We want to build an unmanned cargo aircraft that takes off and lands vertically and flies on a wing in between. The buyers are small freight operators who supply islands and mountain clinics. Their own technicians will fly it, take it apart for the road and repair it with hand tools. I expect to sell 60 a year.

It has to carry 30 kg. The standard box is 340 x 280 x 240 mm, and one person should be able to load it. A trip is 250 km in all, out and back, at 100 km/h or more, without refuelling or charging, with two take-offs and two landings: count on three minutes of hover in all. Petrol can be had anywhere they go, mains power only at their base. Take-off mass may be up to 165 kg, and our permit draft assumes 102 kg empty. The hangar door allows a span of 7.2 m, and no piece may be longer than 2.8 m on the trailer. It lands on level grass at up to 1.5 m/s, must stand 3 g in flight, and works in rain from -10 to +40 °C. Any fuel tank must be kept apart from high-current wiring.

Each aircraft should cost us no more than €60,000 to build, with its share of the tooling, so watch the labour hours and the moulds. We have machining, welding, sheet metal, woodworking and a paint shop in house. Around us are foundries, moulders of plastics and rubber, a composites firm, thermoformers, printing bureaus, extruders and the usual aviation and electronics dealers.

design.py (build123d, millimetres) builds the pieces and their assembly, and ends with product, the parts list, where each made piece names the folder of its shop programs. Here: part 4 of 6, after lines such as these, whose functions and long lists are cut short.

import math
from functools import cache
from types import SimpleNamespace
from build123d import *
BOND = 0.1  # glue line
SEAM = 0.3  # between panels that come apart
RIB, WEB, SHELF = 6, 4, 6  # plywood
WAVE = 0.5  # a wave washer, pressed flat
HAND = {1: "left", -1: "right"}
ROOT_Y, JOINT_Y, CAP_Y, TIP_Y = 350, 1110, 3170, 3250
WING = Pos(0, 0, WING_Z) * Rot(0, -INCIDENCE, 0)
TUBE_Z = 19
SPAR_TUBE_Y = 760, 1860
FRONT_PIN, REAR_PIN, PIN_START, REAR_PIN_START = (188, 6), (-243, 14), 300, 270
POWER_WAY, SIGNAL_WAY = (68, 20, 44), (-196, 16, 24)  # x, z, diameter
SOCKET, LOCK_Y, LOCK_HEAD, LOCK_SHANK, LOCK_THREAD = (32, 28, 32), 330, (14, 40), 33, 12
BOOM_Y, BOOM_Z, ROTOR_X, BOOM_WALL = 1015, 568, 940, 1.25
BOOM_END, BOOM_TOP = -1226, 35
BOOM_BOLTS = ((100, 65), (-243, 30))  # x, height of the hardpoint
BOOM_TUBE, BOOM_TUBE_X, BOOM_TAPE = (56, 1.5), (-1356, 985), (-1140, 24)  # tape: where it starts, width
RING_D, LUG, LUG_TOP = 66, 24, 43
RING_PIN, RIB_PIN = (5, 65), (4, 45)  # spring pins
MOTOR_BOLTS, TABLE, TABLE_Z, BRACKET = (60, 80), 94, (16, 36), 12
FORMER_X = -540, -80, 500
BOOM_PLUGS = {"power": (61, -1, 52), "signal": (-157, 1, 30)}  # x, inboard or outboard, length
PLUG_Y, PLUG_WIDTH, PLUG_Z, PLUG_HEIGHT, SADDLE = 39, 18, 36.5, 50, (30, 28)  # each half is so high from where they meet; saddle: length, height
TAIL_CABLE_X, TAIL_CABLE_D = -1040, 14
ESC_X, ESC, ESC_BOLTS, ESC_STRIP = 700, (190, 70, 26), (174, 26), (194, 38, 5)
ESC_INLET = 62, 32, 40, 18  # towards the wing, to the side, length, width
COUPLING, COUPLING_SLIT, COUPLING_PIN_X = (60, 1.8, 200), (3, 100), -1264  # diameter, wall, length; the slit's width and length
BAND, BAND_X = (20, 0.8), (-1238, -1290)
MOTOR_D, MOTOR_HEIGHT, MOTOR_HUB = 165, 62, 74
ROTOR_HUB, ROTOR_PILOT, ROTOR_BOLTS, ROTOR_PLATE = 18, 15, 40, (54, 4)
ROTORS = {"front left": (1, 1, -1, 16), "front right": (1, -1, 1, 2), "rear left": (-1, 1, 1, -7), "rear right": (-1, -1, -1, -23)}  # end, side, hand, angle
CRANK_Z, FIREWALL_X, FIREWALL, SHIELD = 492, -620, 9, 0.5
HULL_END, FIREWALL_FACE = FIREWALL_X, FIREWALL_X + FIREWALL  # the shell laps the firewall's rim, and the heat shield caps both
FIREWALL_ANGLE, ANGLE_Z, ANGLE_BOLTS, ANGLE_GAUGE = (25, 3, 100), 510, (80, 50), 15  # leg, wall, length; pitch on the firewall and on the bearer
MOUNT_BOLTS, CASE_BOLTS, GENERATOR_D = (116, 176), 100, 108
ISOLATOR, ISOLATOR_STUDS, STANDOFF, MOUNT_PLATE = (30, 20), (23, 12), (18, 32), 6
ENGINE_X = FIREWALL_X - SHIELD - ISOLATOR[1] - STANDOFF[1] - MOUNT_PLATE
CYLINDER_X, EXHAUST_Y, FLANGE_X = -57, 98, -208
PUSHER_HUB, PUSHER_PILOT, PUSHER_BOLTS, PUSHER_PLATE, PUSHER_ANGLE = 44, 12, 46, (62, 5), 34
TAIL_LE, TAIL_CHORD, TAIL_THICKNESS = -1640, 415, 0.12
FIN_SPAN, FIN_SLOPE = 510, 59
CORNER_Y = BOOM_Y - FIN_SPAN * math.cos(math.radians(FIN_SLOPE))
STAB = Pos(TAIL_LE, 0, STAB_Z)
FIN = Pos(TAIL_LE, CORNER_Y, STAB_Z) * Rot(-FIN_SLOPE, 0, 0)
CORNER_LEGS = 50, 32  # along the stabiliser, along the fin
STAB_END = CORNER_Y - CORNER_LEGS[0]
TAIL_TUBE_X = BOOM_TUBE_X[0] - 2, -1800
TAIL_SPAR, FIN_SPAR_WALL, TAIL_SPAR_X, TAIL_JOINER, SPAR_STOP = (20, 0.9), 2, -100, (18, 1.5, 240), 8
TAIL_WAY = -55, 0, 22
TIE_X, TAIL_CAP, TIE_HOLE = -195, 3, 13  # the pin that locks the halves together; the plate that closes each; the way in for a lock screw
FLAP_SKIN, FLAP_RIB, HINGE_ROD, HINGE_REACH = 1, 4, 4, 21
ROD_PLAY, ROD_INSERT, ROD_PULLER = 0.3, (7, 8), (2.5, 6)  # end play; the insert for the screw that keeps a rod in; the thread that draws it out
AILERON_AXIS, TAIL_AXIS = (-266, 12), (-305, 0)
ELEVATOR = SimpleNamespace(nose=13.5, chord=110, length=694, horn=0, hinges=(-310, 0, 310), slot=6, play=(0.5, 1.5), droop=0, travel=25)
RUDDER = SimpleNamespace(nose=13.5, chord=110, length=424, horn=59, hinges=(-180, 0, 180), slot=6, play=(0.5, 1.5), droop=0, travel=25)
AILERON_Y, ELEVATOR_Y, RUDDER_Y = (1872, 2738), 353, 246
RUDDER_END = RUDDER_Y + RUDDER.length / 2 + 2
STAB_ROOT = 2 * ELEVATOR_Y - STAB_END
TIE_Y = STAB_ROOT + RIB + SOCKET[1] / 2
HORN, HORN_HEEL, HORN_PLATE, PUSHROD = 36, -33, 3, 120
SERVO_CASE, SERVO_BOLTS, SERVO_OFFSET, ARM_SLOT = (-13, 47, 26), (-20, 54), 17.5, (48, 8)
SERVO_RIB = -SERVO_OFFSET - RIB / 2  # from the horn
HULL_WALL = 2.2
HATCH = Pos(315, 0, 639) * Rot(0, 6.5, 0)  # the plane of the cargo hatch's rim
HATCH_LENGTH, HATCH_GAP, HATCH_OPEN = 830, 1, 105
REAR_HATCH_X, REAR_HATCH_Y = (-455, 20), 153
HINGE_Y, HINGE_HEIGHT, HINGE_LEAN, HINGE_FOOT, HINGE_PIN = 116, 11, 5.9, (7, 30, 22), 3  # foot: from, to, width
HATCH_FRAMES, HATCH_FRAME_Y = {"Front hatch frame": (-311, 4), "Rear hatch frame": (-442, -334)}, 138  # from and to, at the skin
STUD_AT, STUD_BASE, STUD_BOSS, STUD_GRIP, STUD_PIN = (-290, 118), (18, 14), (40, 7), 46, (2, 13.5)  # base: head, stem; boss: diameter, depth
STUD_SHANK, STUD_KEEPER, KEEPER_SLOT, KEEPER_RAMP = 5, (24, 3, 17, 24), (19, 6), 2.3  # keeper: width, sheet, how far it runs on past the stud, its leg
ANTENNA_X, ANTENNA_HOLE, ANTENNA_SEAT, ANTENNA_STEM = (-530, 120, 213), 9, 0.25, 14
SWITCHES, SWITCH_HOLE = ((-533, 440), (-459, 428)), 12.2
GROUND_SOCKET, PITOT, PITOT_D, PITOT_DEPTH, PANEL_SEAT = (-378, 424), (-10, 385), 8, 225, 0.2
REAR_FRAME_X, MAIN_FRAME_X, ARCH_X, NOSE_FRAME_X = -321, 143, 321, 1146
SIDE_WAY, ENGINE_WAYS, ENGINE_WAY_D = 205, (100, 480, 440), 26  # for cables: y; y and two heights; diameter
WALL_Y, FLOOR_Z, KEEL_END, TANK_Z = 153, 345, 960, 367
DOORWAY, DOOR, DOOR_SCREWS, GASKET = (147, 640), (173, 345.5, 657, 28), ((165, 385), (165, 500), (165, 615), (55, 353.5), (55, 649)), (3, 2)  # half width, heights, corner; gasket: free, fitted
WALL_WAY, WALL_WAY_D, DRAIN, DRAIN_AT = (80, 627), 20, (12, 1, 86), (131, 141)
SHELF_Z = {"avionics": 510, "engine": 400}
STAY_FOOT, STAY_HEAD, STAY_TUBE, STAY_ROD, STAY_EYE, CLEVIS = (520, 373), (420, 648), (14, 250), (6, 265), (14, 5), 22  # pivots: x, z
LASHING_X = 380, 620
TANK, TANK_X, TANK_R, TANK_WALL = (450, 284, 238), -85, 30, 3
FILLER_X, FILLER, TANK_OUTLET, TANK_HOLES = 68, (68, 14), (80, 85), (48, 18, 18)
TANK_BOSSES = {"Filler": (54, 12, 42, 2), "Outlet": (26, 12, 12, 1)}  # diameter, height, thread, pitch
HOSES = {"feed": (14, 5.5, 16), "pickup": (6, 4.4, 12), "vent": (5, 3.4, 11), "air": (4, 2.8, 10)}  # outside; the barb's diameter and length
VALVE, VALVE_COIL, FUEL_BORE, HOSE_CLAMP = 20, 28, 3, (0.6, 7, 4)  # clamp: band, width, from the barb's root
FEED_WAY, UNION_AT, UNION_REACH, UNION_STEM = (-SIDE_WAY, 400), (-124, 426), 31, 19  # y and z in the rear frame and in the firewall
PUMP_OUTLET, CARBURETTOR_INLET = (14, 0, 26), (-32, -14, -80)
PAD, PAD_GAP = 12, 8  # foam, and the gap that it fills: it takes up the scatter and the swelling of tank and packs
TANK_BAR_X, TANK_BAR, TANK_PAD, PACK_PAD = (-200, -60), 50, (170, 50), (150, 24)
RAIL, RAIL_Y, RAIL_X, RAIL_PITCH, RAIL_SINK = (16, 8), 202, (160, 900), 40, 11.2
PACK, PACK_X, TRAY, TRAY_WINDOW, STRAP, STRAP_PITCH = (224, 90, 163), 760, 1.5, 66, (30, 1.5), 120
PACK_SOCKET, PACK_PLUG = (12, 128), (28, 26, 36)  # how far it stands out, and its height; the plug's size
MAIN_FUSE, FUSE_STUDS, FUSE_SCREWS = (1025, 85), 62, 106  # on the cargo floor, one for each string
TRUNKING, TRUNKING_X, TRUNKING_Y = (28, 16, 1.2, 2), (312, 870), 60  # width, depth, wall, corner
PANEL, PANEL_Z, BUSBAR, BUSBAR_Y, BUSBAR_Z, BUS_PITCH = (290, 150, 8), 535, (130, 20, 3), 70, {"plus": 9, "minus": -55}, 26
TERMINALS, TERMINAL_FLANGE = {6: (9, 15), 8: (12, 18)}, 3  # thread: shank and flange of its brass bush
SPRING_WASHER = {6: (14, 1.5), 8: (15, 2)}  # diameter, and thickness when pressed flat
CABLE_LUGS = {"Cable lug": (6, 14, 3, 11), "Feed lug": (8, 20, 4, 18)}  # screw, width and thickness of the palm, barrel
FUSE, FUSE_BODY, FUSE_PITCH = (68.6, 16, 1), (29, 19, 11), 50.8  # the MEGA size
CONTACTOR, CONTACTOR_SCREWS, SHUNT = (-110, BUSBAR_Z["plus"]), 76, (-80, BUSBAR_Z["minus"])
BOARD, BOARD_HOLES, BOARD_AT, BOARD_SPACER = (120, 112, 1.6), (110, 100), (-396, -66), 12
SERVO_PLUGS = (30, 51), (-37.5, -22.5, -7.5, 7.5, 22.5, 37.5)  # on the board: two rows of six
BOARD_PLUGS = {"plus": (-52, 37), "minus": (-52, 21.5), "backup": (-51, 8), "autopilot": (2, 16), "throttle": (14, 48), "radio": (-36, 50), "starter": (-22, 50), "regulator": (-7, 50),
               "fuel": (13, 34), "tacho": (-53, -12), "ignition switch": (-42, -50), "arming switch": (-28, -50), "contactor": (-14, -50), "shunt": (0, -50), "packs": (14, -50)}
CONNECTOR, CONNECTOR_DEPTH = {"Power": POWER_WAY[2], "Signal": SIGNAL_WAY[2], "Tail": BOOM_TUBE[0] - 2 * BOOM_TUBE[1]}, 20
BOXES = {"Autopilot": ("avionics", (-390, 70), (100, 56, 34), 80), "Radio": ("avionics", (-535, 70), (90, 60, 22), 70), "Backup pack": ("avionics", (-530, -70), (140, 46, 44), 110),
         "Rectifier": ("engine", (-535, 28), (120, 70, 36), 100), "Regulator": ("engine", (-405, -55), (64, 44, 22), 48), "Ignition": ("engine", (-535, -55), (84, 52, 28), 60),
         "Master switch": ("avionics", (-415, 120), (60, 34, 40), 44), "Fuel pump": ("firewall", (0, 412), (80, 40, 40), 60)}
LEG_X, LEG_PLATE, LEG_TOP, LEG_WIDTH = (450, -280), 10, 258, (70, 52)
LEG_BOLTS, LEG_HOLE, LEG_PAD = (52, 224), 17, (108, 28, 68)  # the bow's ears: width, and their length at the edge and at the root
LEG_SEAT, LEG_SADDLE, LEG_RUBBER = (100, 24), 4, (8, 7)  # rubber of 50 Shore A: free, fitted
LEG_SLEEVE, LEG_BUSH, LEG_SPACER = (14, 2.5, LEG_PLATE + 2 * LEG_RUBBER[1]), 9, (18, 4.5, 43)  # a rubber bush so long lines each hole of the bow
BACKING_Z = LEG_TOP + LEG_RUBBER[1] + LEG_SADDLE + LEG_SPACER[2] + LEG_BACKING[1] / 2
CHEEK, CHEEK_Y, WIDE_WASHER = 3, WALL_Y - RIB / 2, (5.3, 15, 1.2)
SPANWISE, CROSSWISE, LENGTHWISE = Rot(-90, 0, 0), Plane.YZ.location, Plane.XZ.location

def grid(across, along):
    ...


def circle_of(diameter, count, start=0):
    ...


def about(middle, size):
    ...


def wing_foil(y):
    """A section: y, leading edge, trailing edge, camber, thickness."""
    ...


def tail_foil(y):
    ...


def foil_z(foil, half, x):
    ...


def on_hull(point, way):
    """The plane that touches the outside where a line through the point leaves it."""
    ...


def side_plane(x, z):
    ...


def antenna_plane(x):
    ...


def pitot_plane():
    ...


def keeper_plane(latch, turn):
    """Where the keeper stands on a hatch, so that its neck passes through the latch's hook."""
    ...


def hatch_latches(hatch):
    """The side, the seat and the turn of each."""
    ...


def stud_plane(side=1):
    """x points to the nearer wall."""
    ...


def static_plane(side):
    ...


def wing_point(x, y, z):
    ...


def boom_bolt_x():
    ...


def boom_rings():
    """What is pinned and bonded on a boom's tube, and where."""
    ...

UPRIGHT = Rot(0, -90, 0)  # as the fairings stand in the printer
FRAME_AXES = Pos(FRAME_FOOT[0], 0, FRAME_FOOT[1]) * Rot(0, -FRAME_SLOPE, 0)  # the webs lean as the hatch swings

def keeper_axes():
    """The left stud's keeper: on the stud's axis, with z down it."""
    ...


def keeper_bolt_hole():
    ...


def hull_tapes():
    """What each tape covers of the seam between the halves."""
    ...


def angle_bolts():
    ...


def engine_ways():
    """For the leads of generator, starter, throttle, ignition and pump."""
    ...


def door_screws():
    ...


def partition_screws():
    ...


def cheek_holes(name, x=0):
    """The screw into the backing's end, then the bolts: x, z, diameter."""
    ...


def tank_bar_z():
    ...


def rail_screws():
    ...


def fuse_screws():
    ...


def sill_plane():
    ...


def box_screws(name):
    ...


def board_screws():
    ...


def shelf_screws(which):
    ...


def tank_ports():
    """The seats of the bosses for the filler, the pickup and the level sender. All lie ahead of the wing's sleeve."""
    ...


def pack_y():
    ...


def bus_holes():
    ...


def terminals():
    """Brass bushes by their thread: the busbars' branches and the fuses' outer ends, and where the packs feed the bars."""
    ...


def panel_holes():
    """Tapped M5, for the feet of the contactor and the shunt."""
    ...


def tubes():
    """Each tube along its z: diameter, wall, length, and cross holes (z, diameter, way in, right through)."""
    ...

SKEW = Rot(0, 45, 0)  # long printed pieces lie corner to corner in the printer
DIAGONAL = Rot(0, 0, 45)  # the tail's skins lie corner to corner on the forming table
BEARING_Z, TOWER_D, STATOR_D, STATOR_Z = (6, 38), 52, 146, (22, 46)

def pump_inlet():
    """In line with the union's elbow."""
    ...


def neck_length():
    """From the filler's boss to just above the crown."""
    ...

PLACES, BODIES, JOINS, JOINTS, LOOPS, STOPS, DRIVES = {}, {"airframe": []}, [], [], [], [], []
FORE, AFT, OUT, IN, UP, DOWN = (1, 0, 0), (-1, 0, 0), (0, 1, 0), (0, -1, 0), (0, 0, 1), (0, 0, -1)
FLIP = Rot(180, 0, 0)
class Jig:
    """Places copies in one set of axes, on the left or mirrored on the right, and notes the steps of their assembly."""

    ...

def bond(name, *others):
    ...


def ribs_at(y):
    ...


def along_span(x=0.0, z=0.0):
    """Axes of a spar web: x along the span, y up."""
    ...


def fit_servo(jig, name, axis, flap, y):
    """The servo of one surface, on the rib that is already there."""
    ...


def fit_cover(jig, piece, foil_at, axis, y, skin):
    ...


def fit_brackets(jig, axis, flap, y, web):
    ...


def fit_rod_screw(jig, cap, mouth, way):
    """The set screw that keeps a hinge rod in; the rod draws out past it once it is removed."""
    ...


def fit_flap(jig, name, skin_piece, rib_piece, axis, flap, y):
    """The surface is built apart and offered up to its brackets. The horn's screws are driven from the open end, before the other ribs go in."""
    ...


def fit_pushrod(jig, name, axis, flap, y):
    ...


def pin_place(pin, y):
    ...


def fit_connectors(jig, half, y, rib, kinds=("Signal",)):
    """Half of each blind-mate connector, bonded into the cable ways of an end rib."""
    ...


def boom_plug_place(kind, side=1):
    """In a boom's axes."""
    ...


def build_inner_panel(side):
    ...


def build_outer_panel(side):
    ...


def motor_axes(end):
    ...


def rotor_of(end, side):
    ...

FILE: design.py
def build_boom(side):
    jig = Jig(Pos(0, side * BOOM_Y, BOOM_Z))
    tube = jig.put("Boom tube", Pos(BOOM_TUBE_X[0], 0, 0) * CROSSWISE)
    jig.put("Tail socket", Plane((BOOM_TUBE_X[0], 0, 0), UP, AFT).location, AFT, 30, glue=[tube])
    rings = sorted([("Boom former", x) for x in FORMER_X] + boom_rings(), key=lambda ring: ring[1])
    names = [jig.put(piece, Pos(x, 0, 0) * CROSSWISE, FORE, BOOM_TUBE_X[1] - x + 30, glue=[tube]) for piece, x in rings]
    for name, (piece, x) in zip(names, rings):
        if piece != "Boom former":  # the pin sets the ring's place and its angle
            jig.press("Ring pin", Plane((x, -RING_PIN[1] / 2, 0), FORE, OUT), name, RING_PIN[1] + 5)
    for kind, (x, way, _) in BOOM_PLUGS.items():
        saddle = jig.put("Plug saddle", Pos(x, 0, 0) * Rot(0, 0, 90 - 90 * side * way), (0, side * way, 0), 20, glue=[tube])
        jig.put(f"Boom {kind} plug", boom_plug_place(kind, side), (0, side * way, 0), 20, glue=[saddle])
    jig.press("Tube grommet", Plane((TAIL_CABLE_X, side * BOOM_TUBE[0] / 2, 0), z_dir=(0, side, 0)), tube)
    formers = [name for name in names if name.startswith("Boom former")]
    lid = jig.aside()
    upper = lid.put("Boom upper shell", glue=formers)
    lid.put("Controller strip", [Pos(end * ESC_X, 0, BOOM_TOP - BOOM_WALL - ESC_STRIP[2] / 2) for end in HAND], DOWN, 50, glue=[upper])
    tape = lid.put("Boom tape", Location(), DOWN, 50, glue=[upper])
    jig.join(f"{HAND[side]} boom top", lid, UP, 60)
    for end in HAND:
        jig.put("Motor controller", Pos(end * ESC_X, 0, BOOM_TOP) * Rot(0, 0, 90 + 90 * end), UP, 30)
        jig.screws(4, 10, [(end * ESC_X + x, y, BOOM_TOP + 3) for x, y in grid(*ESC_BOLTS)])
        motor, (name, hand, angle) = jig.at(motor_axes(end)), rotor_of(end, side)
        fixed = [motor.copy(piece) for piece in ("Motor base", "Motor stator", "Motor winding")] + [motor.copy("Bearing outer ring", Pos(0, 0, z)) for z in BEARING_Z]
        turning = [motor.copy(piece, Rot(0, 0, angle), name) for piece in ("Motor bell", "Motor magnets")] + [motor.copy("Bearing inner ring", Pos(0, 0, z), name) for z in BEARING_Z]
        motor.step(fixed + turning, UP, 40)
        motor.at(FLIP).screws(6, 30, [(x, y, TABLE_Z[1] - TABLE_Z[0]) for x, y in grid(*MOTOR_BOLTS)])
        motor.hinge(name, name, (0, 0, MOTOR_HUB), (0, 0, hand))
        DRIVES.append({"joint": name, "by": [fixed[1], turning[1]], "rated": 22, "peak": 34, "speed": 4200 * 6})
    jig.put("Boom lower shell", Location(), DOWN, 60, glue=[upper, tape, *formers])
    return jig


def build_tail_half(side):
    world, hand = Jig(side=side), HAND[side]
    fin, stab, web_x = world.at(FIN), world.at(STAB), TAIL_AXIS[0] + HINGE_REACH + WEB / 2
    rudder, elevator = f"{hand} rudder", f"{hand} elevator"
    tube = fin.put("Tail tube", Plane((TAIL_TUBE_X[0] - TAIL_LE, FIN_SPAN, 0), OUT, AFT).location)
    world.put("Tail plug", Plane((TAIL_TUBE_X[0], BOOM_Y, BOOM_Z), UP, AFT).location, FORE, 30, glue=[tube])
    coupling = world.put("Tail coupling", Plane((BOOM_END, BOOM_Y, BOOM_Z), DOWN, AFT).location, FORE, 80, glue=[tube])
    for x in BAND_X[::-1]:
        JOINS.append([world.put("Band clamp", Plane((x, BOOM_Y, BOOM_Z), DOWN, AFT).location, FORE, 90), coupling, "clamp"])
    fin.press("Tube grommet", Plane((TAIL_WAY[0], FIN_SPAN - BOOM_TUBE[0] / 2, 0), z_dir=IN), tube)
    spar = fin.put("Fin spar", Pos(TAIL_SPAR_X, SPAR_STOP, 0) * SPANWISE, IN, 70, glue=[tube])
    ribs = [fin.plate(piece, ribs_at(y), IN, FIN_SPAN, glue=[spar]) for piece, y in (("Fin foot rib", RUDDER_END + RIB / 2), ("Tail servo rib", RUDDER_Y + RUDDER.horn + SERVO_RIB), ("Tail rib", CORNER_LEGS[1] + RIB / 2))]
    web = fin.plate("Rudder web", along_span(web_x), AFT, 20, glue=ribs)
    fit_brackets(fin, TAIL_AXIS, RUDDER, RUDDER_Y, web)
    fit_servo(fin, rudder, TAIL_AXIS, RUDDER, RUDDER_Y)
    inner = fin.put(f"Fin inner skin {hand}", DIAGONAL.inverse(), DOWN, 60, glue=[*ribs, web, tube])
    tape = fin.put("Fin tape", Pos(0, (CORNER_LEGS[1] + RUDDER_END + RIB) / 2, 0), UP, 40, glue=[inner])
    fin.put(f"Fin outer skin {hand}", DIAGONAL.inverse(), UP, 60, glue=[*ribs, web, tube, tape, inner])
    fit_cover(fin, "Tail servo cover", tail_foil, TAIL_AXIS, RUDDER_Y + RUDDER.horn, inner)
    fit_flap(fin, rudder, f"Rudder skin {hand}", "Tail flap rib", TAIL_AXIS, RUDDER, RUDDER_Y)
    fin.put("Rudder rod", Plane((TAIL_AXIS[0], RUDDER_END - ROD_PLAY, 0), FORE, IN).location, IN, RUDDER.length + 10)
    fit_pushrod(fin, rudder, TAIL_AXIS, RUDDER, RUDDER_Y)
    corner = stab.copy(f"Tail corner {hand}", Pos(0, CORNER_Y, 0) * SKEW.inverse(), glue=[spar, ribs[2]])
    fin.step([corner], IN, 40)
    fit_rod_screw(fin, corner, (TAIL_AXIS[0], CORNER_LEGS[1], 0), IN)
    spar = stab.put("Stabiliser spar", Pos(TAIL_SPAR_X, 0.5, 0) * SPANWISE, IN, 60, glue=[corner])
    ribs = [stab.plate(piece, ribs_at(y), IN, CORNER_Y, glue=[spar]) for piece, y in (("Tail rib", STAB_END - RIB / 2), ("Tail servo rib", ELEVATOR_Y + SERVO_RIB), ("Tail rib", STAB_ROOT + RIB / 2))]
    bond(corner, ribs[0])
    stab.put("Pin socket", Pos(TIE_X, TIE_Y, 0) * FLIP, OUT, 10, glue=ribs[2:])
    web = stab.plate("Elevator web", along_span(web_x), AFT, 150, glue=ribs)
    fit_brackets(stab, TAIL_AXIS, ELEVATOR, ELEVATOR_Y, web)
    fit_servo(stab, elevator, TAIL_AXIS, ELEVATOR, ELEVATOR_Y)
    place = Pos(0, ELEVATOR_Y, 0) * (DIAGONAL.inverse() if side > 0 else DIAGONAL)
    lower = stab.put("Stabiliser lower skin", place, DOWN, 48, glue=[*ribs, web])
    tape = stab.put("Stabiliser tape", Pos(0, ELEVATOR_Y, 0), UP, 40, glue=[lower])
    stab.put("Stabiliser upper skin", place, UP, 60, glue=[*ribs, web, tape, lower])
    stab.plate("Tail cap", ribs_at(STAB_ROOT - BOND - TAIL_CAP / 2), IN, 10, glue=ribs[2:])
    fit_cover(stab, "Tail servo cover", tail_foil, TAIL_AXIS, ELEVATOR_Y, lower)
    fit_flap(stab, elevator, "Elevator skin", "Tail flap rib", TAIL_AXIS, ELEVATOR, ELEVATOR_Y)
    stab.put("Elevator rod", Pos(TAIL_AXIS[0], STAB_ROOT + ROD_PLAY, 0) * SPANWISE, OUT, ELEVATOR.length + 2 * CORNER_LEGS[0])
    fit_rod_screw(stab, corner, (TAIL_AXIS[0], STAB_END, 0), OUT)
    fit_pushrod(stab, elevator, TAIL_AXIS, ELEVATOR, ELEVATOR_Y)
    return world, spar


DOOR_X = MAIN_FRAME_X + RIB / 2 + GASKET[1]  # its back
PANEL_AXES = Pos(DOOR_X + RIB + PANEL[2], 0, PANEL_Z) * CROSSWISE  # on its face


def build_door():
    """With the power panel on it."""
    bench = Jig(Pos(DOOR_X, 0, 0) * CROSSWISE)
    door = bench.put("Bay door", Pos(0, 0, RIB / 2))
    bench.put("Door gasket", Pos(0, 0, -GASKET[0] / 2), DOWN, 10, glue=[door])
    bench.put("Tank pad", Pos(0, TANK_Z + TANK[2] / 2, -PAD / 2), DOWN, 20, glue=[door])
    jig = Jig(PANEL_AXES, steps=bench.steps)
    panel = jig.put("Power panel", Pos(0, 0, -PANEL[2] / 2), UP, 10, glue=[door])
    for size, places in terminals().items():
        jig.put(f"Terminal M{size}", [Pos(*at) for at in places], UP, 12, glue=[panel])
    stack, feeds = jig.at(Pos(0, 0, TERMINAL_FLANGE)), terminals()[8]
    plus, minus, outlets = (terminals()[6][k:k + 4] for k in (0, 4, 8))
    stack.put("Busbar", [Pos(BUSBAR_Y, z, BUSBAR[2] / 2) for z in BUSBAR_Z.values()], UP, 10)
    stack.put("Feed lug", [Pos(*at, BUSBAR[2]) * Rot(0, 0, 180) for at in feeds], UP, 15)
    stack.put("Cable lug", [Pos(*at, BUSBAR[2]) * Rot(0, 0, -90) for at in minus] + [Pos(*at) * Rot(0, 0, 90) for at in outlets], UP, 15)
    stack.put("Branch fuse", [Pos(*at, BUSBAR[2]) * Rot(0, 0, 90) for at in plus], UP, 15)
    for size, length, places, grip in ((6, 12, plus + outlets, FUSE[2]), (6, 16, minus, CABLE_LUGS["Cable lug"][2]), (8, 16, feeds, CABLE_LUGS["Feed lug"][2])):
        stack.washers(f"Spring washer M{size}", [(*at, BUSBAR[2] + grip) for at in places])
        stack.screws(size, length, [(*at, BUSBAR[2] + grip + SPRING_WASHER[size][1]) for at in places])
    jig.put("Contactor", Pos(*CONTACTOR), UP, 10)
    jig.put("Shunt", Pos(*SHUNT), UP, 10)
    jig.screws(5, 12, [(*at, 5) for at in panel_holes()])
    return bench


def build_shelf(which):
    jig = Jig(Pos(0, 0, SHELF_Z[which]))
    jig.put(f"{which.capitalize()} shelf", Pos(0, 0, -SHELF / 2))
    for name in (name for name in BOXES if BOXES[name][0] == which):
        jig.put(name, Pos(*BOXES[name][1]), UP, 10)
        jig.at(FLIP).screws(4, 12, [(x, -y, SHELF) for x, y in box_screws(name)])
    if which == "avionics":
        jig.put("Board spacer", [Pos(*at) for at in board_screws()], UP, 10)
        jig.at(FLIP).screws(3, 10, [(x, -y, SHELF) for x, y in board_screws()])
        jig.put("Servo board", Pos(*BOARD_AT, BOARD_SPACER), UP, 10)
        jig.screws(3, 6, [(*at, BOARD_SPACER + BOARD[2]) for at in board_screws()])
    return jig


MOUNT_AXES = Plane((FIREWALL_X - SHIELD, 0, CRANK_Z), OUT, AFT).location  # z points aft from the heat shield
ARCH_FACE = Pos(ARCH_X + RIB / 2, 0, 0) * CROSSWISE


def fit_switches(jig):
    for piece, at in zip(("Ignition switch", "Arming switch", "Ground socket"), (*SWITCHES, GROUND_SOCKET)):
        seat = jig.at(side_plane(*at).location)
        seat.put(piece, Location(), UP, 30)
        seat.put("Panel nut", Pos(0, 0, -HULL_WALL - PANEL_SEAT) * FLIP, DOWN, 30)


def feed_ports():
    """The root of each barb of the fuel's feed, and the way that it points."""
    face, valve = FIREWALL_X - SHIELD, Vector(TANK_OUTLET[0], -TANK_OUTLET[1] - VALVE / 2, WALL_WAY[1])
    (y, z), (pump_y, pump_z), (across, up, out) = UNION_AT, BOXES["Fuel pump"][1], PUMP_OUTLET
    return {"valve": (valve, IN), "union inlet": (Vector(face + UNION_STEM, y, z), FORE), "union outlet": (Vector(face - UNION_REACH, y + 6, z), OUT),
            "pump inlet": (Vector(face - UNION_REACH, pump_y - pump_inlet().X, z), IN), "pump outlet": (Vector(face - out, pump_y - across, pump_z + up), AFT),
            "carburettor": (Vector(ENGINE_X, 0, CRANK_Z) + CARBURETTOR_INLET, FORE)}


def fit_clamps(jig, fitting, *ports):
    world = Jig(steps=jig.steps)
    for root, way in (feed_ports()[port] for port in ports):
        JOINS.append([world.put("Hose clamp", Plane(root, z_dir=way).offset(HOSE_CLAMP[2]).location, way, HOSES["feed"][2]), f"{fitting}-1", "clamp"])


def build_firewall():
    bench = Jig()
    aft = bench.at(Plane((FIREWALL_X - SHIELD, 0, 0), IN, AFT).location)  # x to the right, y up
    firewall = bench.put("Firewall", Pos(FIREWALL_X + FIREWALL / 2, 0, 0) * CROSSWISE)
    bench.put("Heat shield", Pos(FIREWALL_X - SHIELD / 2, 0, 0) * CROSSWISE, AFT, 10)
    bench.at(MOUNT_AXES).put("Isolator", [Pos(*at) for at in grid(*MOUNT_BOLTS)], UP, 25)
    bench.at(MOUNT_AXES * FLIP).washers("Washer M8", [(*at, SHIELD + FIREWALL) for at in grid(*MOUNT_BOLTS)])
    bench.at(MOUNT_AXES).nuts(8, [(*at, -SHIELD - FIREWALL - 1.6) for at in grid(*MOUNT_BOLTS)])
    for at in engine_ways():
        aft.press("Firewall grommet", Plane((*at, 0)), firewall)
    for side in HAND:
        Jig(side=side, steps=bench.steps).plate("Firewall angle", Plane((FIREWALL_FACE, WALL_Y - RIB / 2, ANGLE_Z), IN, UP).location, FORE, 10)
    aft.put("Button screw M5x20", [Pos(*at) for at in angle_bolts()], UP, 22)
    aft.nuts(5, [(*at, -SHIELD - FIREWALL - FIREWALL_ANGLE[1]) for at in angle_bolts()])
    aft.put("Fuel pump", Pos(*BOXES["Fuel pump"][1]), UP, 10)  # outside, where its filter can be reached
    aft.at(FLIP).screws(4, 16, [(y, -z, SHIELD + FIREWALL) for y, z in box_screws("Fuel pump")])
    union = aft.at(Pos(-UNION_AT[0], UNION_AT[1]))
    union.put("Fuel union", Location(), UP, 50)
    union.put("Panel nut", Pos(0, 0, -SHIELD - FIREWALL) * FLIP, DOWN, 30)
    fit_clamps(bench, "Fuel union", "union inlet", "union outlet")
    fit_clamps(bench, "Fuel pump", "pump inlet", "pump outlet")
    return bench, firewall


def build_tank():
    bench = Jig(Pos(TANK_X, 0, TANK_Z + TANK[2] / 2))
    tank = bench.put("Fuel tank")
    for boss, fitting, port in zip(("Filler", "Outlet", "Outlet"), (None, "Tank valve", "Level sender"), tank_ports()):
        JOINS.append([bench.at(port.location).put(f"{boss} boss", Location(), UP, 10), tank, "weld"])  # spin-welded
        if fitting:
            bench.at(port.location).put(fitting, Pos(0, 0, TANK_BOSSES[boss][1]), UP, TANK[2] + 10)
    return bench


def fit_backing(jig, name, x, wall):
    """Between its cheeks, the left of which lies on the wall that is there. Returns the right one."""
    left = jig.put(name, Pos(x, 0, 0) * ribs_at(CHEEK_Y - CHEEK / 2), IN, 10, glue=[wall])
    backing = jig.put("Leg backing", Pos(x, 0, BACKING_Z), IN, 20, glue=[left])
    return jig.put(name, Pos(x, 0, 0) * ribs_at(CHEEK / 2 - CHEEK_Y), IN, 10, glue=[backing])


def bolt_through_walls(jig, places, grip=None):
    """From outside both walls, with a wide washer on the plywood; with a nut if there is a grip beyond it."""
    for side in HAND:
        flank = Jig(Plane((0, WALL_Y + RIB / 2, 0), UP, OUT).location, side, jig.steps)
        flank.washers("Wide washer M5", [(z, x, 0) for x, z, *_ in places])
        flank.put("Button screw M5x20", [Pos(z, x, WIDE_WASHER[2]) for x, z, *_ in places], UP, 22)
        if grip:
            flank.nuts(5, [(z, x, -RIB - grip) for x, z, *_ in places])


def bolt_cheeks(jig, name, x):
    middle, *bolts = cheek_holes(name, x)
    bolt_through_walls(jig, [middle])
    bolt_through_walls(jig, bolts, CHEEK)


def fit_leg(jig, x):
    """The screws clamp spacer, saddles and sleeve metal to metal; the bow touches only rubber."""
    jig, (_, gap), bolts, seats = jig.at(Pos(x, 0, LEG_TOP)), LEG_RUBBER, grid(*LEG_BOLTS), about(0, LEG_BOLTS[1])
    foot = gap - LEG_SLEEVE[2]
    jig.put("Leg spacer", [Pos(*at, gap + LEG_SADDLE) for at in bolts], DOWN, 50)
    jig.put("Leg saddle", [Pos(0, y, gap + LEG_SADDLE / 2) for y in seats], DOWN, 20)
    jig.put("Leg sleeve", [Pos(*at, foot) for at in bolts], DOWN, 20)
    jig.put("Leg rubber", [Pos(0, y, gap / 2) for y in seats], DOWN, 30)
    jig.put("Leg", Pos(0, 0, -LEG_TOP), DOWN, 30)
    jig.put("Leg bush", [Pos(*at, -(LEG_PLATE + LEG_BUSH) / 2) for at in bolts], DOWN, 20)
    jig.put("Leg rubber", [Pos(0, y, foot + gap / 2) for y in seats], DOWN, 20)
    jig.put("Leg saddle", [Pos(0, y, foot - LEG_SADDLE / 2) for y in seats], DOWN, 20)
    jig.at(FLIP).screws(8, 90, [(*at, LEG_SADDLE - foot) for at in bolts])

def build_fuselage(jig):
    """The frames and what lies between them; then the two halves close over all."""
    walls = [jig.put("Bay wall", ribs_at(WALL_Y))]
    across = [fit_backing(jig, "Wall cheek", LEG_X[1], walls[0]), jig.put("Tank floor", Pos(0, 0, TANK_Z - RIB / 2), IN, 20, glue=walls)]
    bars = jig.put("Tank bar", [Pos(x, 0, tank_bar_z()) for x in TANK_BAR_X], IN, 20, glue=walls)
    walls.append(jig.put("Bay wall", ribs_at(-WALL_Y), IN, 20, glue=across + bars))
    bolt_cheeks(jig, "Wall cheek", LEG_X[1])
    for wall, side in zip(walls, HAND):
        Jig(side=side, steps=jig.steps).put("Stud keeper", keeper_axes(), IN, 10, glue=[wall])
    bolt_through_walls(jig, [keeper_bolt_hole()], STUD_KEEPER[1])
    rear = jig.put("Rear frame", Pos(REAR_FRAME_X, 0, 0) * CROSSWISE, AFT, 40, glue=[*walls, across[1]])
    main_face = jig.at(Pos(MAIN_FRAME_X + RIB / 2, 0, 0) * CROSSWISE)
    bench = main_face.aside()
    main = bench.put("Main frame", Pos(0, 0, -RIB / 2), glue=[*walls, across[1]])
    bench.put("Tee nut", [Pos(*at, -RIB) for at in door_screws()], DOWN, 10, glue=[main])
    jig.join("main frame", bench, FORE, 20)
    sleeve = jig.at(WING).put("Centre sleeve", Pos(0, -ROOT_Y, TUBE_Z) * SPANWISE, OUT, 2 * ROOT_Y, glue=walls)
    cross = jig.put("Cross tube", pin_place(REAR_PIN, SOCKET[1] / 2 - LOCK_Y), OUT, 2 * LOCK_Y, glue=walls)
    middle = TANK_Z + TANK[2] / 2
    pads = [(wall, Plane((TANK_X, side * (WALL_Y - RIB / 2), middle), FORE, (0, -side, 0))) for wall, side in zip(walls, HAND)] + [(rear, Plane((REAR_FRAME_X + RIB / 2, 0, middle), OUT, FORE))]
    for plate, seat in pads + [(bar, Plane((x, 0, tank_bar_z() - RIB / 2), OUT, DOWN)) for bar, x in zip(bars, TANK_BAR_X)]:
        jig.at(seat.location).put("Tank pad", Pos(0, 0, PAD / 2), UP, 20, glue=[plate])
    for piece, wall, side in zip(("Wall grommet", "Hose grommet"), walls, HAND):
        jig.press(piece, Plane((WALL_WAY[0], side * (WALL_Y + RIB / 2), WALL_WAY[1]), z_dir=(0, side, 0)), wall)
    jig.press("Hose grommet", Plane((REAR_FRAME_X + RIB / 2, *FEED_WAY), z_dir=FORE), rear)
    jig.join("tank", build_tank(), FORE, TANK[0] + 30)
    fit_clamps(jig, "Tank valve", "valve")
    jig.join("door", build_door(), FORE, 30)
    main_face.screws(4, 16, [(*at, GASKET[1] + RIB) for at in door_screws()])
    bench = jig.aside()
    keels = [bench.put("Keel", ribs_at(WALL_Y), glue=[main])]
    cheek = fit_backing(bench, "Keel cheek", LEG_X[0], keels[0])
    keels.append(bench.put("Keel", ribs_at(-WALL_Y), IN, 20, glue=[main, cheek]))
    bolt_cheeks(bench, "Keel cheek", LEG_X[0])
    floor = bench.put("Cargo floor", Pos(0, 0, FLOOR_Z - RIB / 2), UP, 30, glue=[main, *keels])
    bench.put("Floor nut", [Pos(*at, FLOOR_Z - RIB) for at in rail_screws() + fuse_screws()], DOWN, 10, glue=[floor])  # rails and fuses come off from above
    bench.put("Trunking", [Pos(0, side * TRUNKING_Y, FLOOR_Z - RIB - TRUNKING[1] / 2) for side in HAND], AFT, 200, glue=[floor])
    jig.join("floor", bench, FORE, 40)
    jig.put("Main fuse", [Pos(MAIN_FUSE[0], side * MAIN_FUSE[1], FLOOR_Z) for side in HAND], UP, 20)
    jig.screws(5, 12, [(*at, FLOOR_Z + 5) for at in fuse_screws()])
    jig.put("Cargo rail", [Pos(0, side * RAIL_Y, FLOOR_Z + RAIL[1]) for side in HAND], UP, 20)
    jig.put("Rail screw", [Pos(*at, FLOOR_Z + RAIL[1]) for at in rail_screws()], UP, 25)
    arch = jig.put("Arch", Pos(ARCH_X, 0, 0) * CROSSWISE, UP, 30, glue=[floor])
    jig.at(ARCH_FACE).put("Tee nut", [Pos(*at, -RIB) for at in partition_screws()], DOWN, 10, glue=[arch])
    nose = jig.put("Nose frame", Pos(NOSE_FRAME_X, 0, 0) * CROSSWISE, FORE, 20, glue=[floor])
    for which, z in reversed(SHELF_Z.items()):
        jig.put("Cleat", [Pos(x - 10, y, z - SHELF) for x, y in shelf_screws(which)], AFT, 10, glue=[rear])
        jig.join(f"{which} shelf", build_shelf(which), UP, 20)
        jig.screws(4, 12, [(*at, z) for at in shelf_screws(which)])
    bench, firewall = build_firewall()
    bearers = jig.put("Engine bearer", [ribs_at(side * WALL_Y) for side in HAND], AFT, 20, glue=[rear, firewall])
    jig.join("firewall", bench, AFT, 40)
    for side in HAND:
        flank = Jig(Plane((FIREWALL_FACE + ANGLE_GAUGE, WALL_Y + RIB / 2, ANGLE_Z), UP, OUT).location, side, jig.steps)
        flank.washers("Washer M5", [(z, 0, 0) for z in about(0, ANGLE_BOLTS[1])])
        flank.put("Button screw M5x20", [Pos(z, 0, 1) for z in about(0, ANGLE_BOLTS[1])], UP, 22)
        flank.nuts(5, [(z, 0, -RIB - FIREWALL_ANGLE[1]) for z in about(0, ANGLE_BOLTS[1])])
    seals = [jig.put("Rear hatch seal", Location(), UP, 40, glue=[rear, *walls, *bearers]), jig.put("Cargo hatch seal", Location(), UP, 120, glue=[arch, nose])]
    halves, fairings = {}, {}
    for side in HAND:
        mirrored = Jig(side=side, steps=jig.steps)
        bead = mirrored.put(f"Wall bead {HAND[side]}", Location(), DOWN, 20, glue=[walls[side < 0]])
        bench = mirrored.aside()
        halves[side] = bench.put(f"Fuselage {HAND[side]}", glue=[firewall, rear, main, arch, nose, floor, bead, keels[side < 0], bearers[side < 0], cross, *seals, *halves.values()])
        bench.plate("Sill", sill_plane().location, IN, 40, glue=[halves[side]])
        bench.at(static_plane(1).location).put("Static port", Location(), UP, 20, glue=[halves[side]])
        if side > 0:  # the tapes stand out from the left half, and the right half closes on them
            tapes = [bench.put(name, Location(), IN, 40, glue=[halves[side]]) for name in hull_tapes()]
        else:
            bond(halves[side], *tapes)
            fit_switches(Jig(steps=bench.steps))
        mirrored.join(f"{HAND[side]} half", bench, OUT, 380)
        mirrored.put("Drain tube", Pos(*DRAIN_AT, TANK_Z - DRAIN[2]), DOWN, DRAIN[2], glue=[halves[side], across[1]])
        heel = mirrored.put(f"Rear fairing {HAND[side]}", UPRIGHT.inverse(), OUT, 200, glue=[halves[side]])
        fairings[side] = mirrored.put(f"Front fairing {HAND[side]}", UPRIGHT.inverse(), OUT, 200, glue=[halves[side], heel])
        bench = mirrored.aside()
        rib = bench.at(WING).plate("Root rib", ribs_at(ROOT_Y - RIB / 2), glue=[sleeve, heel, fairings[side]])
        fit_connectors(bench.at(WING), "socket", ROOT_Y, rib, ("Power", "Signal"))
        bench.put("Pin socket", [Pos(wing_point(x, LOCK_Y, z)) for x, z in (FRONT_PIN, REAR_PIN)], IN, 10, glue=[rib])
        mirrored.join(f"{HAND[side]} root rib", bench, OUT, 40)
    for x in LEG_X:
        fit_leg(jig, x)
    for x, (drop, way_in) in zip(ANTENNA_X, ((16, -400), (16, -30), (70, 500))):  # the nuts come in through the hatches
        crown = jig.at(antenna_plane(x).location)
        crown.put("Antenna", Location(), UP, 20)
        nut = crown.copy("Nut M8", Pos(0, 0, -HULL_WALL - ANTENNA_SEAT) * FLIP)
        jig.steps.append({"put": [nut], "path": [crown.way((0, 0, -drop)), [way_in - x, 0, 0], [0, 0, 200]]})
    filler = jig.at(Pos(FILLER_X, 0, TANK_Z + TANK[2] + FILLER[1] + TANK_BOSSES["Filler"][1]))
    neck = filler.put("Filler neck", Location(), UP, neck_length() + 20)
    jig.press("Filler grommet", Plane(antenna_plane(FILLER_X).origin), neck)
    filler.put("Filler cap", Pos(0, 0, neck_length()), UP, 20)
    jig.put("Pitot tube", pitot_plane().location, FORE, PITOT_DEPTH + 20, glue=[nose])
    return halves, fairings


ENGINE_AXES = Pos(ENGINE_X, 0, CRANK_Z)
CRANK_TURN = Rot(-PUSHER_ANGLE, 0, 0)


def fit_engine(jig):
    mounts = jig.at(MOUNT_AXES)
    mounts.put("Standoff", [Pos(*at, ISOLATOR[1]) for at in grid(*MOUNT_BOLTS)], UP, 20)
    engine = jig.aside(ENGINE_AXES)
    engine.put("Engine plate", Pos(MOUNT_PLATE / 2, 0, 0) * CROSSWISE)
    unit = [engine.copy(piece) for piece in ("Crankcase", "Starter", "Generator", "Carburettor")] + [engine.copy("Crank", CRANK_TURN, "pusher")]
    for side in HAND:
        unit += [engine.copy("Cylinder head", Plane((CYLINDER_X, side * 152, 0), FORE, (0, side, 0)).location), engine.copy("Exhaust", Pos(CYLINDER_X, side * EXHAUST_Y, 66))]
    engine.step(unit, AFT, 60)
    fit_clamps(engine, "Carburettor", "carburettor")
    engine.at(CROSSWISE).screws(6, 16, [(*at, MOUNT_PLATE) for at in grid(CASE_BOLTS, CASE_BOLTS)])
    jig.join("engine", engine, AFT, 60)
    mounts.screws(8, 20, [(*at, ISOLATOR[1] + STANDOFF[1] + MOUNT_PLATE) for at in grid(*MOUNT_BOLTS)])
    engine.hinge("pusher", "pusher", (FLANGE_X, 0, 0), FORE)
    DRIVES.append({"joint": "pusher", "by": [unit[0], unit[4]], "rated": 18, "peak": 21, "speed": 7500 * 6})


def fit_blades(jig):
    hub = jig.at(ENGINE_AXES * CRANK_TURN * Pos(FLANGE_X - PUSHER_HUB, 0, 0) * CROSSWISE)
    hub.put("Pusher propeller", Location(), DOWN, 70, body="pusher")
    hub.put("Pusher plate", Pos(0, 0, -PUSHER_PLATE[1] / 2), DOWN, 30, body="pusher")
    hub.at(FLIP).screws(6, 60, [(*at, PUSHER_PLATE[1]) for at in circle_of(PUSHER_BOLTS, 6)], body="pusher")
    for end, side, hand, angle in ROTORS.values():
        hub, name = jig.at(Pos(0, side * BOOM_Y, BOOM_Z) * motor_axes(end) * Pos(0, 0, MOTOR_HUB) * Rot(0, 0, angle)), rotor_of(end, side)[0]
        hub.put("Rotor CCW" if hand > 0 else "Rotor CW", Location(), UP, 40, body=name)
        hub.put("Rotor plate", Pos(0, 0, ROTOR_HUB + ROTOR_PLATE[1] / 2), UP, 15, body=name)
        hub.screws(5, 30, [(*at, ROTOR_HUB + ROTOR_PLATE[1]) for at in circle_of(ROTOR_BOLTS, 4, 45)], body=name)


def fit_wings_and_tail(jig, fairings):
    jig.at(WING).put("Wing joiner", Pos(0, SEAM - JOINT_Y, TUBE_Z) * SPANWISE, OUT, JOINT_Y + ROOT_Y + 20)
    for side, hand in HAND.items():
        mirrored = Jig(side=side, steps=jig.steps)
        panel, upper = build_inner_panel(side)
        mirrored.join(f"{hand} inner panel", panel, OUT, JOINT_Y - REAR_PIN_START + 20)
        seats = [Pos(wing_point(x, LOCK_Y, z)) * Pos(0, 0, SOCKET[2] / 2) for x, z in (FRONT_PIN, REAR_PIN)]
        mirrored.put("Wave washer M6", seats, UP, 60)
        mirrored.put("Lock screw", [seat * Pos(0, 0, WAVE) for seat in seats], UP, 60)
        foil, x = wing_foil(ROOT_Y + 45), -20
        tilt = math.degrees(math.atan2(foil_z(foil, 1, x + 10) - foil_z(foil, 1, x - 10), 20))
        latch = mirrored.at(WING * Pos(x, foil[0], foil_z(foil, 1, x) + BOND) * Rot(-0.6, -tilt, 90))
        latch.step([latch.copy("Root latch", glue=[upper]), latch.copy("Root keeper", glue=[fairings[side]])], UP, 30)
        mirrored.join(f"{hand} outer panel", build_outer_panel(side), OUT, JOINT_Y - SPAR_TUBE_Y[0] + 20)
        jig.join(f"{hand} boom", build_boom(side), DOWN, 200)
        for x, (_, height) in zip(boom_bolt_x(), BOOM_BOLTS):
            mirrored.put("Lock washer M8", Pos(x, BOOM_Y, BOOM_Z + LUG_TOP + height), UP, 30)
            mirrored.screws(8, height + 15, [(x, BOOM_Y, BOOM_Z + LUG_TOP + height + 2.5)])
    (tail, spar), (other, _) = build_tail_half(1), build_tail_half(-1)
    tail.at(STAB).put("Tail joiner", Pos(TAIL_SPAR_X, -TAIL_JOINER[2] / 2, 0) * SPANWISE, IN, TAIL_JOINER[2], glue=[spar])
    tie = tubes()["Tail tie"][2]
    tail.at(STAB).put("Tail tie", Pos(TIE_X, -tie / 2, 0) * SPANWISE, IN, tie)
    tail.join("right tail half", other, IN, TAIL_JOINER[2])
    locks, seats = tail.at(STAB * FLIP), about(0, 2 * TIE_Y)  # one screw from below in each half
    locks.washers("Wave washer M6", [(TIE_X, y, SOCKET[2] / 2) for y in seats])
    locks.screws(6, 35, [(TIE_X, y, SOCKET[2] / 2 + WAVE) for y in seats])
    jig.join("tail", tail, AFT, 160)
    for side in HAND:
        pin = Jig(Pos(COUPLING_PIN_X, BOOM_Y, BOOM_Z) * SPANWISE, side, jig.steps)
        pin.screws(5, 70, [(0, 0, COUPLING[0] / 2)])
        pin.nuts(5, [(0, 0, -COUPLING[0] / 2)])


def fit_batteries(jig):
    """The packs' sockets face the nose, away from the cargo."""
    tray, (length, width, height) = jig.at(Pos(PACK_X, 0, FLOOR_Z + RAIL[1])), PACK
    bench = tray.aside()
    pan = bench.put("Battery tray")
    bench.put("Pack pad", [Plane((end * (length / 2 + PAD_GAP - PAD / 2), y, 18), OUT, FORE).location for end in HAND for y in (-width, width)], UP, 40, glue=[pan])
    tray.join("tray", bench, UP, 400)
    for y in pack_y():
        tray.put("Battery pack", Pos(0, y, TRAY), UP, 400)
    for k, x in enumerate(about(0, STRAP_PITCH), 1):
        bench = tray.aside(Pos(x, 0, TRAY))
        strap = bench.put("Battery strap")
        bench.put("Pack pad", [Plane((0, y, height + PAD_GAP - PAD / 2), OUT, UP).location for y in (-width, width)], DOWN, 200, glue=[strap])
        bench.put("Pack pad", [Plane((0, side * (2 * width + PAD_GAP - PAD / 2), height / 2), UP, OUT).location for side in HAND], DOWN, 200, glue=[strap])
        tray.join(f"strap {k}", bench, UP, 400)
    tray.screws(5, 10, [(x, y, TRAY + STRAP[1]) for x, y in grid(STRAP_PITCH, 2 * RAIL_Y)])
    plugs = tray.put("Pack plug", [Pos(length / 2 + PACK_SOCKET[0], y, TRAY + PACK_SOCKET[1]) for y in pack_y()], FORE, 20)
    JOINS.extend([plug, f"Battery pack-{k}", "press"] for k, plug in enumerate(plugs, 1))


def fit_bay(jig):
    """Partition and lashing eyes for the cargo, and the friction stay that holds its hatch at any angle."""
    top, face = FLOOR_Z + RAIL[1], jig.at(ARCH_FACE)
    jig.steps.append({"put": [face.copy("Partition", Pos(0, 0, WEB / 2))], "path": [[400, 0, 0], [0, 0, 400]]})
    for y, z in partition_screws():
        jig.steps.append({"put": [face.copy("Screw M4x12", Pos(y, z, WEB))], "path": [[60, 0, 0], [0, -y / 2, 0], [0, 0, 400]]})
    jig.put("Lashing eye", [Pos(x, side * RAIL_Y, top) for x in LASHING_X for side in HAND], UP, 20)
    foot, head = (Vector(x, RAIL_Y, z) for x, z in (STAY_FOOT, STAY_HEAD))
    jig.put("Stay foot", Pos(foot), UP, 20)
    jig.screws(5, 12, [(x, RAIL_Y, top + 5) for x in about(foot.X, RAIL_PITCH)])
    stay = [jig.copy(piece, Plane(a, b - a, (b - a).cross(Vector(OUT))).location, piece.lower()) for piece, a, b in (("Stay tube", foot, head), ("Stay rod", head, foot))]
    jig.step(stay, UP, 30)
    bolt_stay(jig, STAY_FOOT, "airframe")
    pad = jig.put("Stay head", Pos(head), UP, 30, body="cargo hatch")
    bolt_stay(jig, STAY_HEAD, "cargo hatch")
    jig.hinge("stay", "stay tube", tuple(foot), OUT)
    JOINTS.append({"name": "stay stroke", "type": "slide", "on": "stay tube", "moves": "stay rod", "at": list(head), "axis": list((head - foot).normalized()), "holds_by": stay})
    LOOPS.append({"between": ["stay rod", "cargo hatch"], "at": list(head), "axis": list(OUT)})
    return stay, pad


def bolt_stay(jig, pivot, body):
    bolt = jig.at(Plane((pivot[0], RAIL_Y, pivot[1]), FORE, IN).location)
    bolt.screws(5, 30, [(0, 0, CLEVIS / 2)], body=body)
    bolt.put("Nut M5", Pos(0, 0, -CLEVIS / 2) * FLIP, DOWN, 10, body=body)


def fit_hatch(jig, name, piece, place, seam_x, way, bed, latches, halves, holds_by="hand", pads=(), frames=(), studs=()):
    """way: +1 if the hatch lies ahead of its hinges; bed: the glue under their feet. Quarter-turn hooks and studs hold it down on its seal."""
    bench, keepers = jig.aside(), []
    hatch = bench.put(piece, place, body=name, glue=pads)
    for seat in (bench.at(keeper_plane(plane, turn).location) for _, plane, turn in latches):
        keepers.append(seat.put("Latch keeper", Location(), UP, 15, body=name))
        seat.put("Nut M4", Pos(0, 0, -HULL_WALL - PANEL_SEAT) * FLIP, DOWN, 15, body=name)
    for frame in frames:
        bench.at(FRAME_AXES).put(frame, Location(), DOWN, 60, body=name, glue=[hatch])
    jig.steps.append({"group": name, "steps": bench.steps})
    jig.steps.append({"put": [f"@{name}"], "path": [list(FRAME_AXES.z_axis.direction * 150) if frames else [0, 0, 150]]})
    top = on_hull((seam_x, HINGE_Y, 0), UP)
    up = Vector(top.z_dir.X, 0, top.z_dir.Z).normalized()
    pin = top.origin + up * (HINGE_HEIGHT + bed)
    at = (pin.X, 0, pin.Z)
    for side in HAND:
        leaves, hand = jig.at(Plane((pin.X, side * HINGE_Y, pin.Z), Vector(up.Z, 0, -up.X) * way, up).location), HAND[side * way]
        pair = [leaves.put(f"Fixed leaf {hand}", Location(), UP, 20, glue=[halves[side]]), leaves.put(f"Moving leaf {hand}", Location(), UP, 20, body=name, glue=[hatch])]
        leaves.put("Hinge pin", Pos(0, -HINGE_FOOT[2] / 2, 0) * SPANWISE, OUT, 30, glue=pair[:1])
    for k, (side, plane, turn) in enumerate(latches, 1):
        seat, latch = jig.at(plane.location * Rot(0, 0, turn)), f"{name} latch {k}"
        unit = [seat.copy("Latch base", glue=[halves[side]]), seat.copy("Latch tab", body=latch)]
        jig.steps.append({"put": unit, "turn": {"at": seat.point(0, 0, 0), "axis": seat.way(UP), "angle": 90}, "from": seat.way(UP), "travel": 20})
        seat.hinge(latch, latch, (0, 0, 0), UP, range=[0, 90], holds_by=unit)
        STOPS.append({"joint": latch, "at": 0, "between": [unit[1], keepers[k - 1]]})
    for k, plane in enumerate(studs, len(latches) + 1):
        seat, latch = jig.at(plane.location), f"{name} latch {k}"
        unit = [seat.copy("Stud base", body=name, glue=[hatch]), seat.copy("Stud", body=latch)]
        jig.steps.append({"put": unit, "turn": {"at": seat.point(0, 0, 0), "axis": seat.way(UP), "angle": 90}, "from": seat.way(UP), "travel": STUD_GRIP + 20})
        seat.hinge(latch, latch, (0, 0, 0), UP, on=name, range=[0, 90], holds_by=unit)
    jig.hinge(name, name, at, (0, -way, 0), range=[0, HATCH_OPEN], holds_by=holds_by, after={f"{name} latch {k + 1}": 90 for k in range(len(latches) + len(studs))})
    STOPS.append({"joint": name, "at": HATCH_OPEN, "between": pair[::-1]})


def build_aircraft():
    jig = Jig()
    halves, fairings = build_fuselage(jig)
    fit_engine(jig)
    fit_wings_and_tail(jig, fairings)
    stay, pad = fit_bay(jig)
    fit_batteries(jig)
    fit_hatch(jig, "cargo hatch", "Cargo hatch", HATCH, ARCH_X, 1, 0.18, hatch_latches("cargo"), halves, stay, [pad])
    fit_hatch(jig, "rear hatch", "Rear hatch", Location(), REAR_HATCH_X[1], -1, 0.02, hatch_latches("rear"), halves, frames=HATCH_FRAMES, studs=[stud_plane(side) for side in HAND])
    fit_blades(jig)
    return jig.steps


def copies(name, piece):
    return [place * piece for place in PLACES[name]]


# ---------------------------------------------------------------- wiring

RED, DARK, HOSE, SLEEVED = "red rubber", "black rubber", "yellow rubber", "#7a3a2a rubber"
PACK_LEAD, LIFT_LEAD = 11, 8  # 35 and 16 mm2
START_LEAD, BOARD_LEAD, CHARGE_LEAD = 8, 7, 5  # single cores of the 28 V rail: 16, 10 and 6 mm2


def lead(diameter, finish, *corners):
    """A cable along straight runs, bent at the corners to a little over three diameters."""
    points = [Vector(corner) for corner in corners]
    ways = [(b - a).normalized() for a, b in zip(points, points[1:])]
    through = [(points[0], ways[0])]
    for corner, into, out in zip(points[1:], ways, ways[1:]):
        back = max(3.3 * diameter * math.tan(math.radians(into.get_angle(out)) / 2), 4)
        through += [(corner - into * back, into), (corner + out * back, out)]
    through.append((points[-1], ways[-1]))
    return {"d": diameter, "finish": finish, "through": [["airframe", [round(v, 2) for v in at], [round(v, 3) for v in way]] for at, way in through]}


def plug_at(x, y):
    return Vector(BOARD_AT[0] + x, BOARD_AT[1] + y, SHELF_Z["avionics"] + BOARD_SPACER + BOARD[2])


def from_board(name, z):
    """A plug on the board, and the point above it at which its lead turns."""
    at = plug_at(*BOARD_PLUGS[name])
    return at, (at.X, at.Y, z)


def on_panel(y, z, height):
    return (PANEL_AXES * Pos(y, z, height)).position


def lug_end(k, z, way, lift=BUSBAR[2]):
    """A branch's lug points up or down."""
    return on_panel(BUSBAR_Y + bus_holes()[k], z + way * 26, TERMINAL_FLANGE + lift + CABLE_LUGS["Cable lug"][3] / 2 + BOND)


def plug_face(y, dz=0):
    return Vector(PACK_X + PACK[0] / 2 + PACK_SOCKET[0] + PACK_PLUG[0], y, FLOOR_Z + RAIL[1] + TRAY + PACK_SOCKET[1] + dz)


def pack_leads():
    """Two strings of two packs, each fused in the nose; their leads run aft in the trunking, to the contactor and the shunt."""
    under, half, leads = FLOOR_Z - RIB - TRUNKING[1] / 2, PACK_LEAD / 2, []
    plus, minus = (on_panel(y - 26, z, TERMINAL_FLANGE + BUSBAR[2] + CABLE_LUGS["Feed lug"][3] / 2) for y, z in terminals()[8])
    for side in HAND:
        inner, outer = (side * y for y in pack_y()[2:])
        (near, far), y, red, dark = about(MAIN_FUSE[0], FUSE_STUDS), side * MAIN_FUSE[1], side * (TRUNKING_Y + 6), side * (TRUNKING_Y - 6)
        feed, shunt = on_panel(CONTACTOR[0] - 14 + side * half, CONTACTOR[1], 74), Vector(minus.X, SHUNT[0] - FUSE_STUDS / 2 + side * half, minus.Z - 7)
        out, back, link = plug_face(outer, 8), plug_face(inner, -8), (plug_face(outer, -8), plug_face(inner, 8))
        switched = on_panel(CONTACTOR[0] + 21, CONTACTOR[1] + side * half, 67)
        leads += [lead(PACK_LEAD, DARK, link[0], link[0] + (40, 0, 0), link[1] + (40, 0, 0), link[1]),
                  lead(PACK_LEAD, RED, out, out + (60, 0, 0), (far, y, out.Z), (far, y, FLOOR_Z + 40)),
                  lead(PACK_LEAD, RED, (near - 7, y, FLOOR_Z + 33), (near - 40, y, FLOOR_Z + 33), (TRUNKING_X[1] + 32, red, under), (274, red, under), (274, red, 400), (274, feed.Y, 474 + side * half), (274, feed.Y, feed.Z), feed),
                  lead(PACK_LEAD, DARK, back, back + (38, 0, 0), (back.X + 38, dark, under), (236, dark, under), (shunt.X, shunt.Y, 436 + side * half), shunt),
                  lead(PACK_LEAD, RED, switched, switched + (0, 19, 0), plus + (0, -19, side * half), plus + (0, 0, side * half))]
    return leads + [lead(15, DARK, (minus.X + 6, SHUNT[0] + FUSE_STUDS / 2 + 7, minus.Z), minus)]


def lift_leads(side):
    """Plus and minus for the two controllers of one boom, parted at the wing root and at the boom, and their phase leads."""
    way, boom, leads = wing_point(POWER_WAY[0], 0, POWER_WAY[1]), Jig(Pos(0, BOOM_Y, BOOM_Z), side), []
    for end, k in zip((-1, 1), (4, 3) if side > 0 else (1, 2)):
        x, y = way.X + 4.5 * end, side * (SIDE_WAY + 5 * end)
        plus, minus = lug_end(k, BUSBAR_Z["plus"] + FUSE_PITCH, 1, 0), lug_end(k, BUSBAR_Z["minus"], -1)
        high, low, ahead, dip = way.Z + 4.5, way.Z - 4.5, 195 + 10 * end, 378 - 6 * end
        leads += [lead(LIFT_LEAD, RED, plus, (plus.X, plus.Y, high), *[(ahead, plus.Y + side * 50, high)] * (end > 0), (ahead, y, high), (x, y, high), (x, side * (ROOT_Y - CONNECTOR_DEPTH), high)),
                  lead(LIFT_LEAD, DARK, minus, (minus.X, minus.Y, dip), (183, y, dip), (183, y, low), (x, y, low), (x, side * (ROOT_Y - CONNECTOR_DEPTH), low))]
        for finish, z, level, reach in ((RED, high, 4.5, -10), (DARK, low, -4.5, 10)):
            inlet, plug = end * (ESC_X - ESC_INLET[0] + reach), BOOM_PLUGS["power"][0] + end * BOOM_PLUGS["power"][2] / 2
            leads += [lead(LIFT_LEAD, finish, (x, side * (ROOT_Y + SEAM + CONNECTOR_DEPTH), z), boom.point(x, -PLUG_Y - PLUG_WIDTH / 2, z - BOOM_Z)),
                      lead(LIFT_LEAD, finish, boom.point(plug, -PLUG_Y, level), boom.point(inlet, -PLUG_Y, level), boom.point(inlet, -30, BOOM_TOP))]
        leads += [lead(6, DARK, boom.point(end * (ESC_X + ESC[0] / 2 - 14), dy, BOOM_TOP + 10), boom.point(end * (ROTOR_X - math.sqrt(MOTOR_D ** 2 / 4 - dy * dy)), dy, BOOM_TOP + 10)) for dy in (-7, 0, 7)]
    return leads


def to_servo(jig, axis, y, x, z, over=()):
    """From the cable way, round to the foot of the servo whose horn is at y."""
    foot, case = y - SERVO_OFFSET - 42, axis[0] + PUSHROD + 20
    return [jig.point(x, foot - 30, z), *(jig.point(u, foot - 30, v) for u, v in over), jig.point(case, foot - 30, axis[1]), jig.point(case, foot, axis[1])]


def signal_leads(side):
    """Six three-core leads to one side, outside the tank's bay: two ailerons, two controllers, rudder and elevator."""
    wing, boom, fin, stab = (Jig(frame, side) for frame in (WING, Pos(0, BOOM_Y, BOOM_Z), FIN, STAB))
    leads, onward = [], {}
    for row, dz, names in zip(SERVO_PLUGS[0], (-2.5, 2.5), (("rear", "rudder", "front"), ("outer", "inner", "elevator"))):
        for y, dx, name in zip(SERVO_PLUGS[1][::-side][2::-1], (-5, 0, 5), names):
            plug, x, z = plug_at(row, y), SIGNAL_WAY[0] + dx, SIGNAL_WAY[1] + dz
            socket, level, aisle = Vector(wing.point(x, ROOT_Y - CONNECTOR_DEPTH, z)), 562 - dx, side * (SIDE_WAY - 2 * dz)
            leads.append(lead(4, DARK, plug, (plug.X, plug.Y, level), (plug.X, aisle, level), (socket.X, aisle, level), (socket.X, aisle, socket.Z), socket))
            onward[name] = x, z, Vector(wing.point(x, ROOT_Y + SEAM + CONNECTOR_DEPTH, z))
    for name, y in zip(("inner", "outer"), AILERON_Y):
        x, z, start = onward[name]
        leads += [lead(4, DARK, start, wing.point(x, JOINT_Y - SEAM - CONNECTOR_DEPTH, z)), lead(4, DARK, wing.point(x, JOINT_Y + CONNECTOR_DEPTH, z), *to_servo(wing, AILERON_AXIS, y, x, z))]
    back, front = about(*BOOM_PLUGS["signal"][::2])
    for name, y in (("rear", 45), ("rudder", 40), ("front", 35), ("elevator", 45)):
        start = onward[name][2]
        leads.append(lead(4, DARK, start, boom.point(start.X, y, start.Z - BOOM_Z), boom.point(back, y, start.Z - BOOM_Z)))
    for plug, end in ((front, 1), (back, -1)):
        inlet = end * (ESC_X - ESC_INLET[0])
        leads.append(lead(4, DARK, boom.point(plug, 38, 5), boom.point(inlet, 38, 5), boom.point(inlet, 30, BOOM_TOP)))
    way, over = TAIL_WAY[0], [(TAIL_SPAR_X, 16)]
    for name, y, s in (("rudder", 40, 1), ("elevator", 45, -1)):
        turn, x = TAIL_CABLE_X + 2.5 * s, way - 2.5 * s
        leads.append(lead(4, DARK, boom.point(back, y, -2), boom.point(turn, y, -2), boom.point(turn, -2.5 * s, -2), boom.point(COUPLING_PIN_X + 40, -2.5 * s, -9), boom.point(BOOM_TUBE_X[0] + CONNECTOR_DEPTH, -2.5 * s, -9)))
        rest = to_servo(fin, TAIL_AXIS, RUDDER_Y + RUDDER.horn, x, 0, over) if s > 0 else [fin.point(x, 0, 0), *to_servo(stab, TAIL_AXIS, ELEVATOR_Y, x, 0, over)]
        leads.append(lead(4, DARK, fin.point(TAIL_TUBE_X[0] - TAIL_LE - CONNECTOR_DEPTH, FIN_SPAN + 2.5 * s, 0), fin.point(x, FIN_SPAN + 2.5 * s, 0), *rest))
    return leads


def fuel_hoses():
    """The sleeved feed runs in one length from the tank's valve to the firewall's union, outside the bay's wall and below all wiring."""
    outlet, vent = (Vector(TANK_X, 0, TANK_Z + TANK[2] / 2) + port.offset(TANK_BOSSES["Outlet"][1]).origin for port in tank_ports()[1:])
    at, feed = {port: root for port, (root, _) in feed_ports().items()}, HOSES["feed"][0]
    return [lead(HOSES["pickup"][0], HOSE, outlet - (0, 0, 15), (outlet.X, outlet.Y, TANK_Z + 7), (TANK_X, outlet.Y, TANK_Z + 7)),  # inside the tank
            lead(feed, SLEEVED, at["valve"], (WALL_WAY[0], FEED_WAY[0], WALL_WAY[1]), (0, *FEED_WAY), (-345, *FEED_WAY), (-500, *UNION_AT), at["union inlet"]),
            lead(feed, SLEEVED, at["union outlet"], at["pump inlet"]),
            lead(feed, SLEEVED, at["pump outlet"], at["carburettor"]),
            lead(HOSES["vent"][0], HOSE, vent + (0, 0, 8), vent + (0, 0, 37), (*DRAIN_AT, vent.Z + 37), (*DRAIN_AT, TANK_Z - DRAIN[2]))]  # led overboard through a drain


def rectifier_faces():
    """x of its front, y of its left side, z of its top."""
    _, (x, y), (length, width, height), _ = BOXES["Rectifier"]
    return x + length / 2, y + width / 2, SHELF_Z["engine"] + height
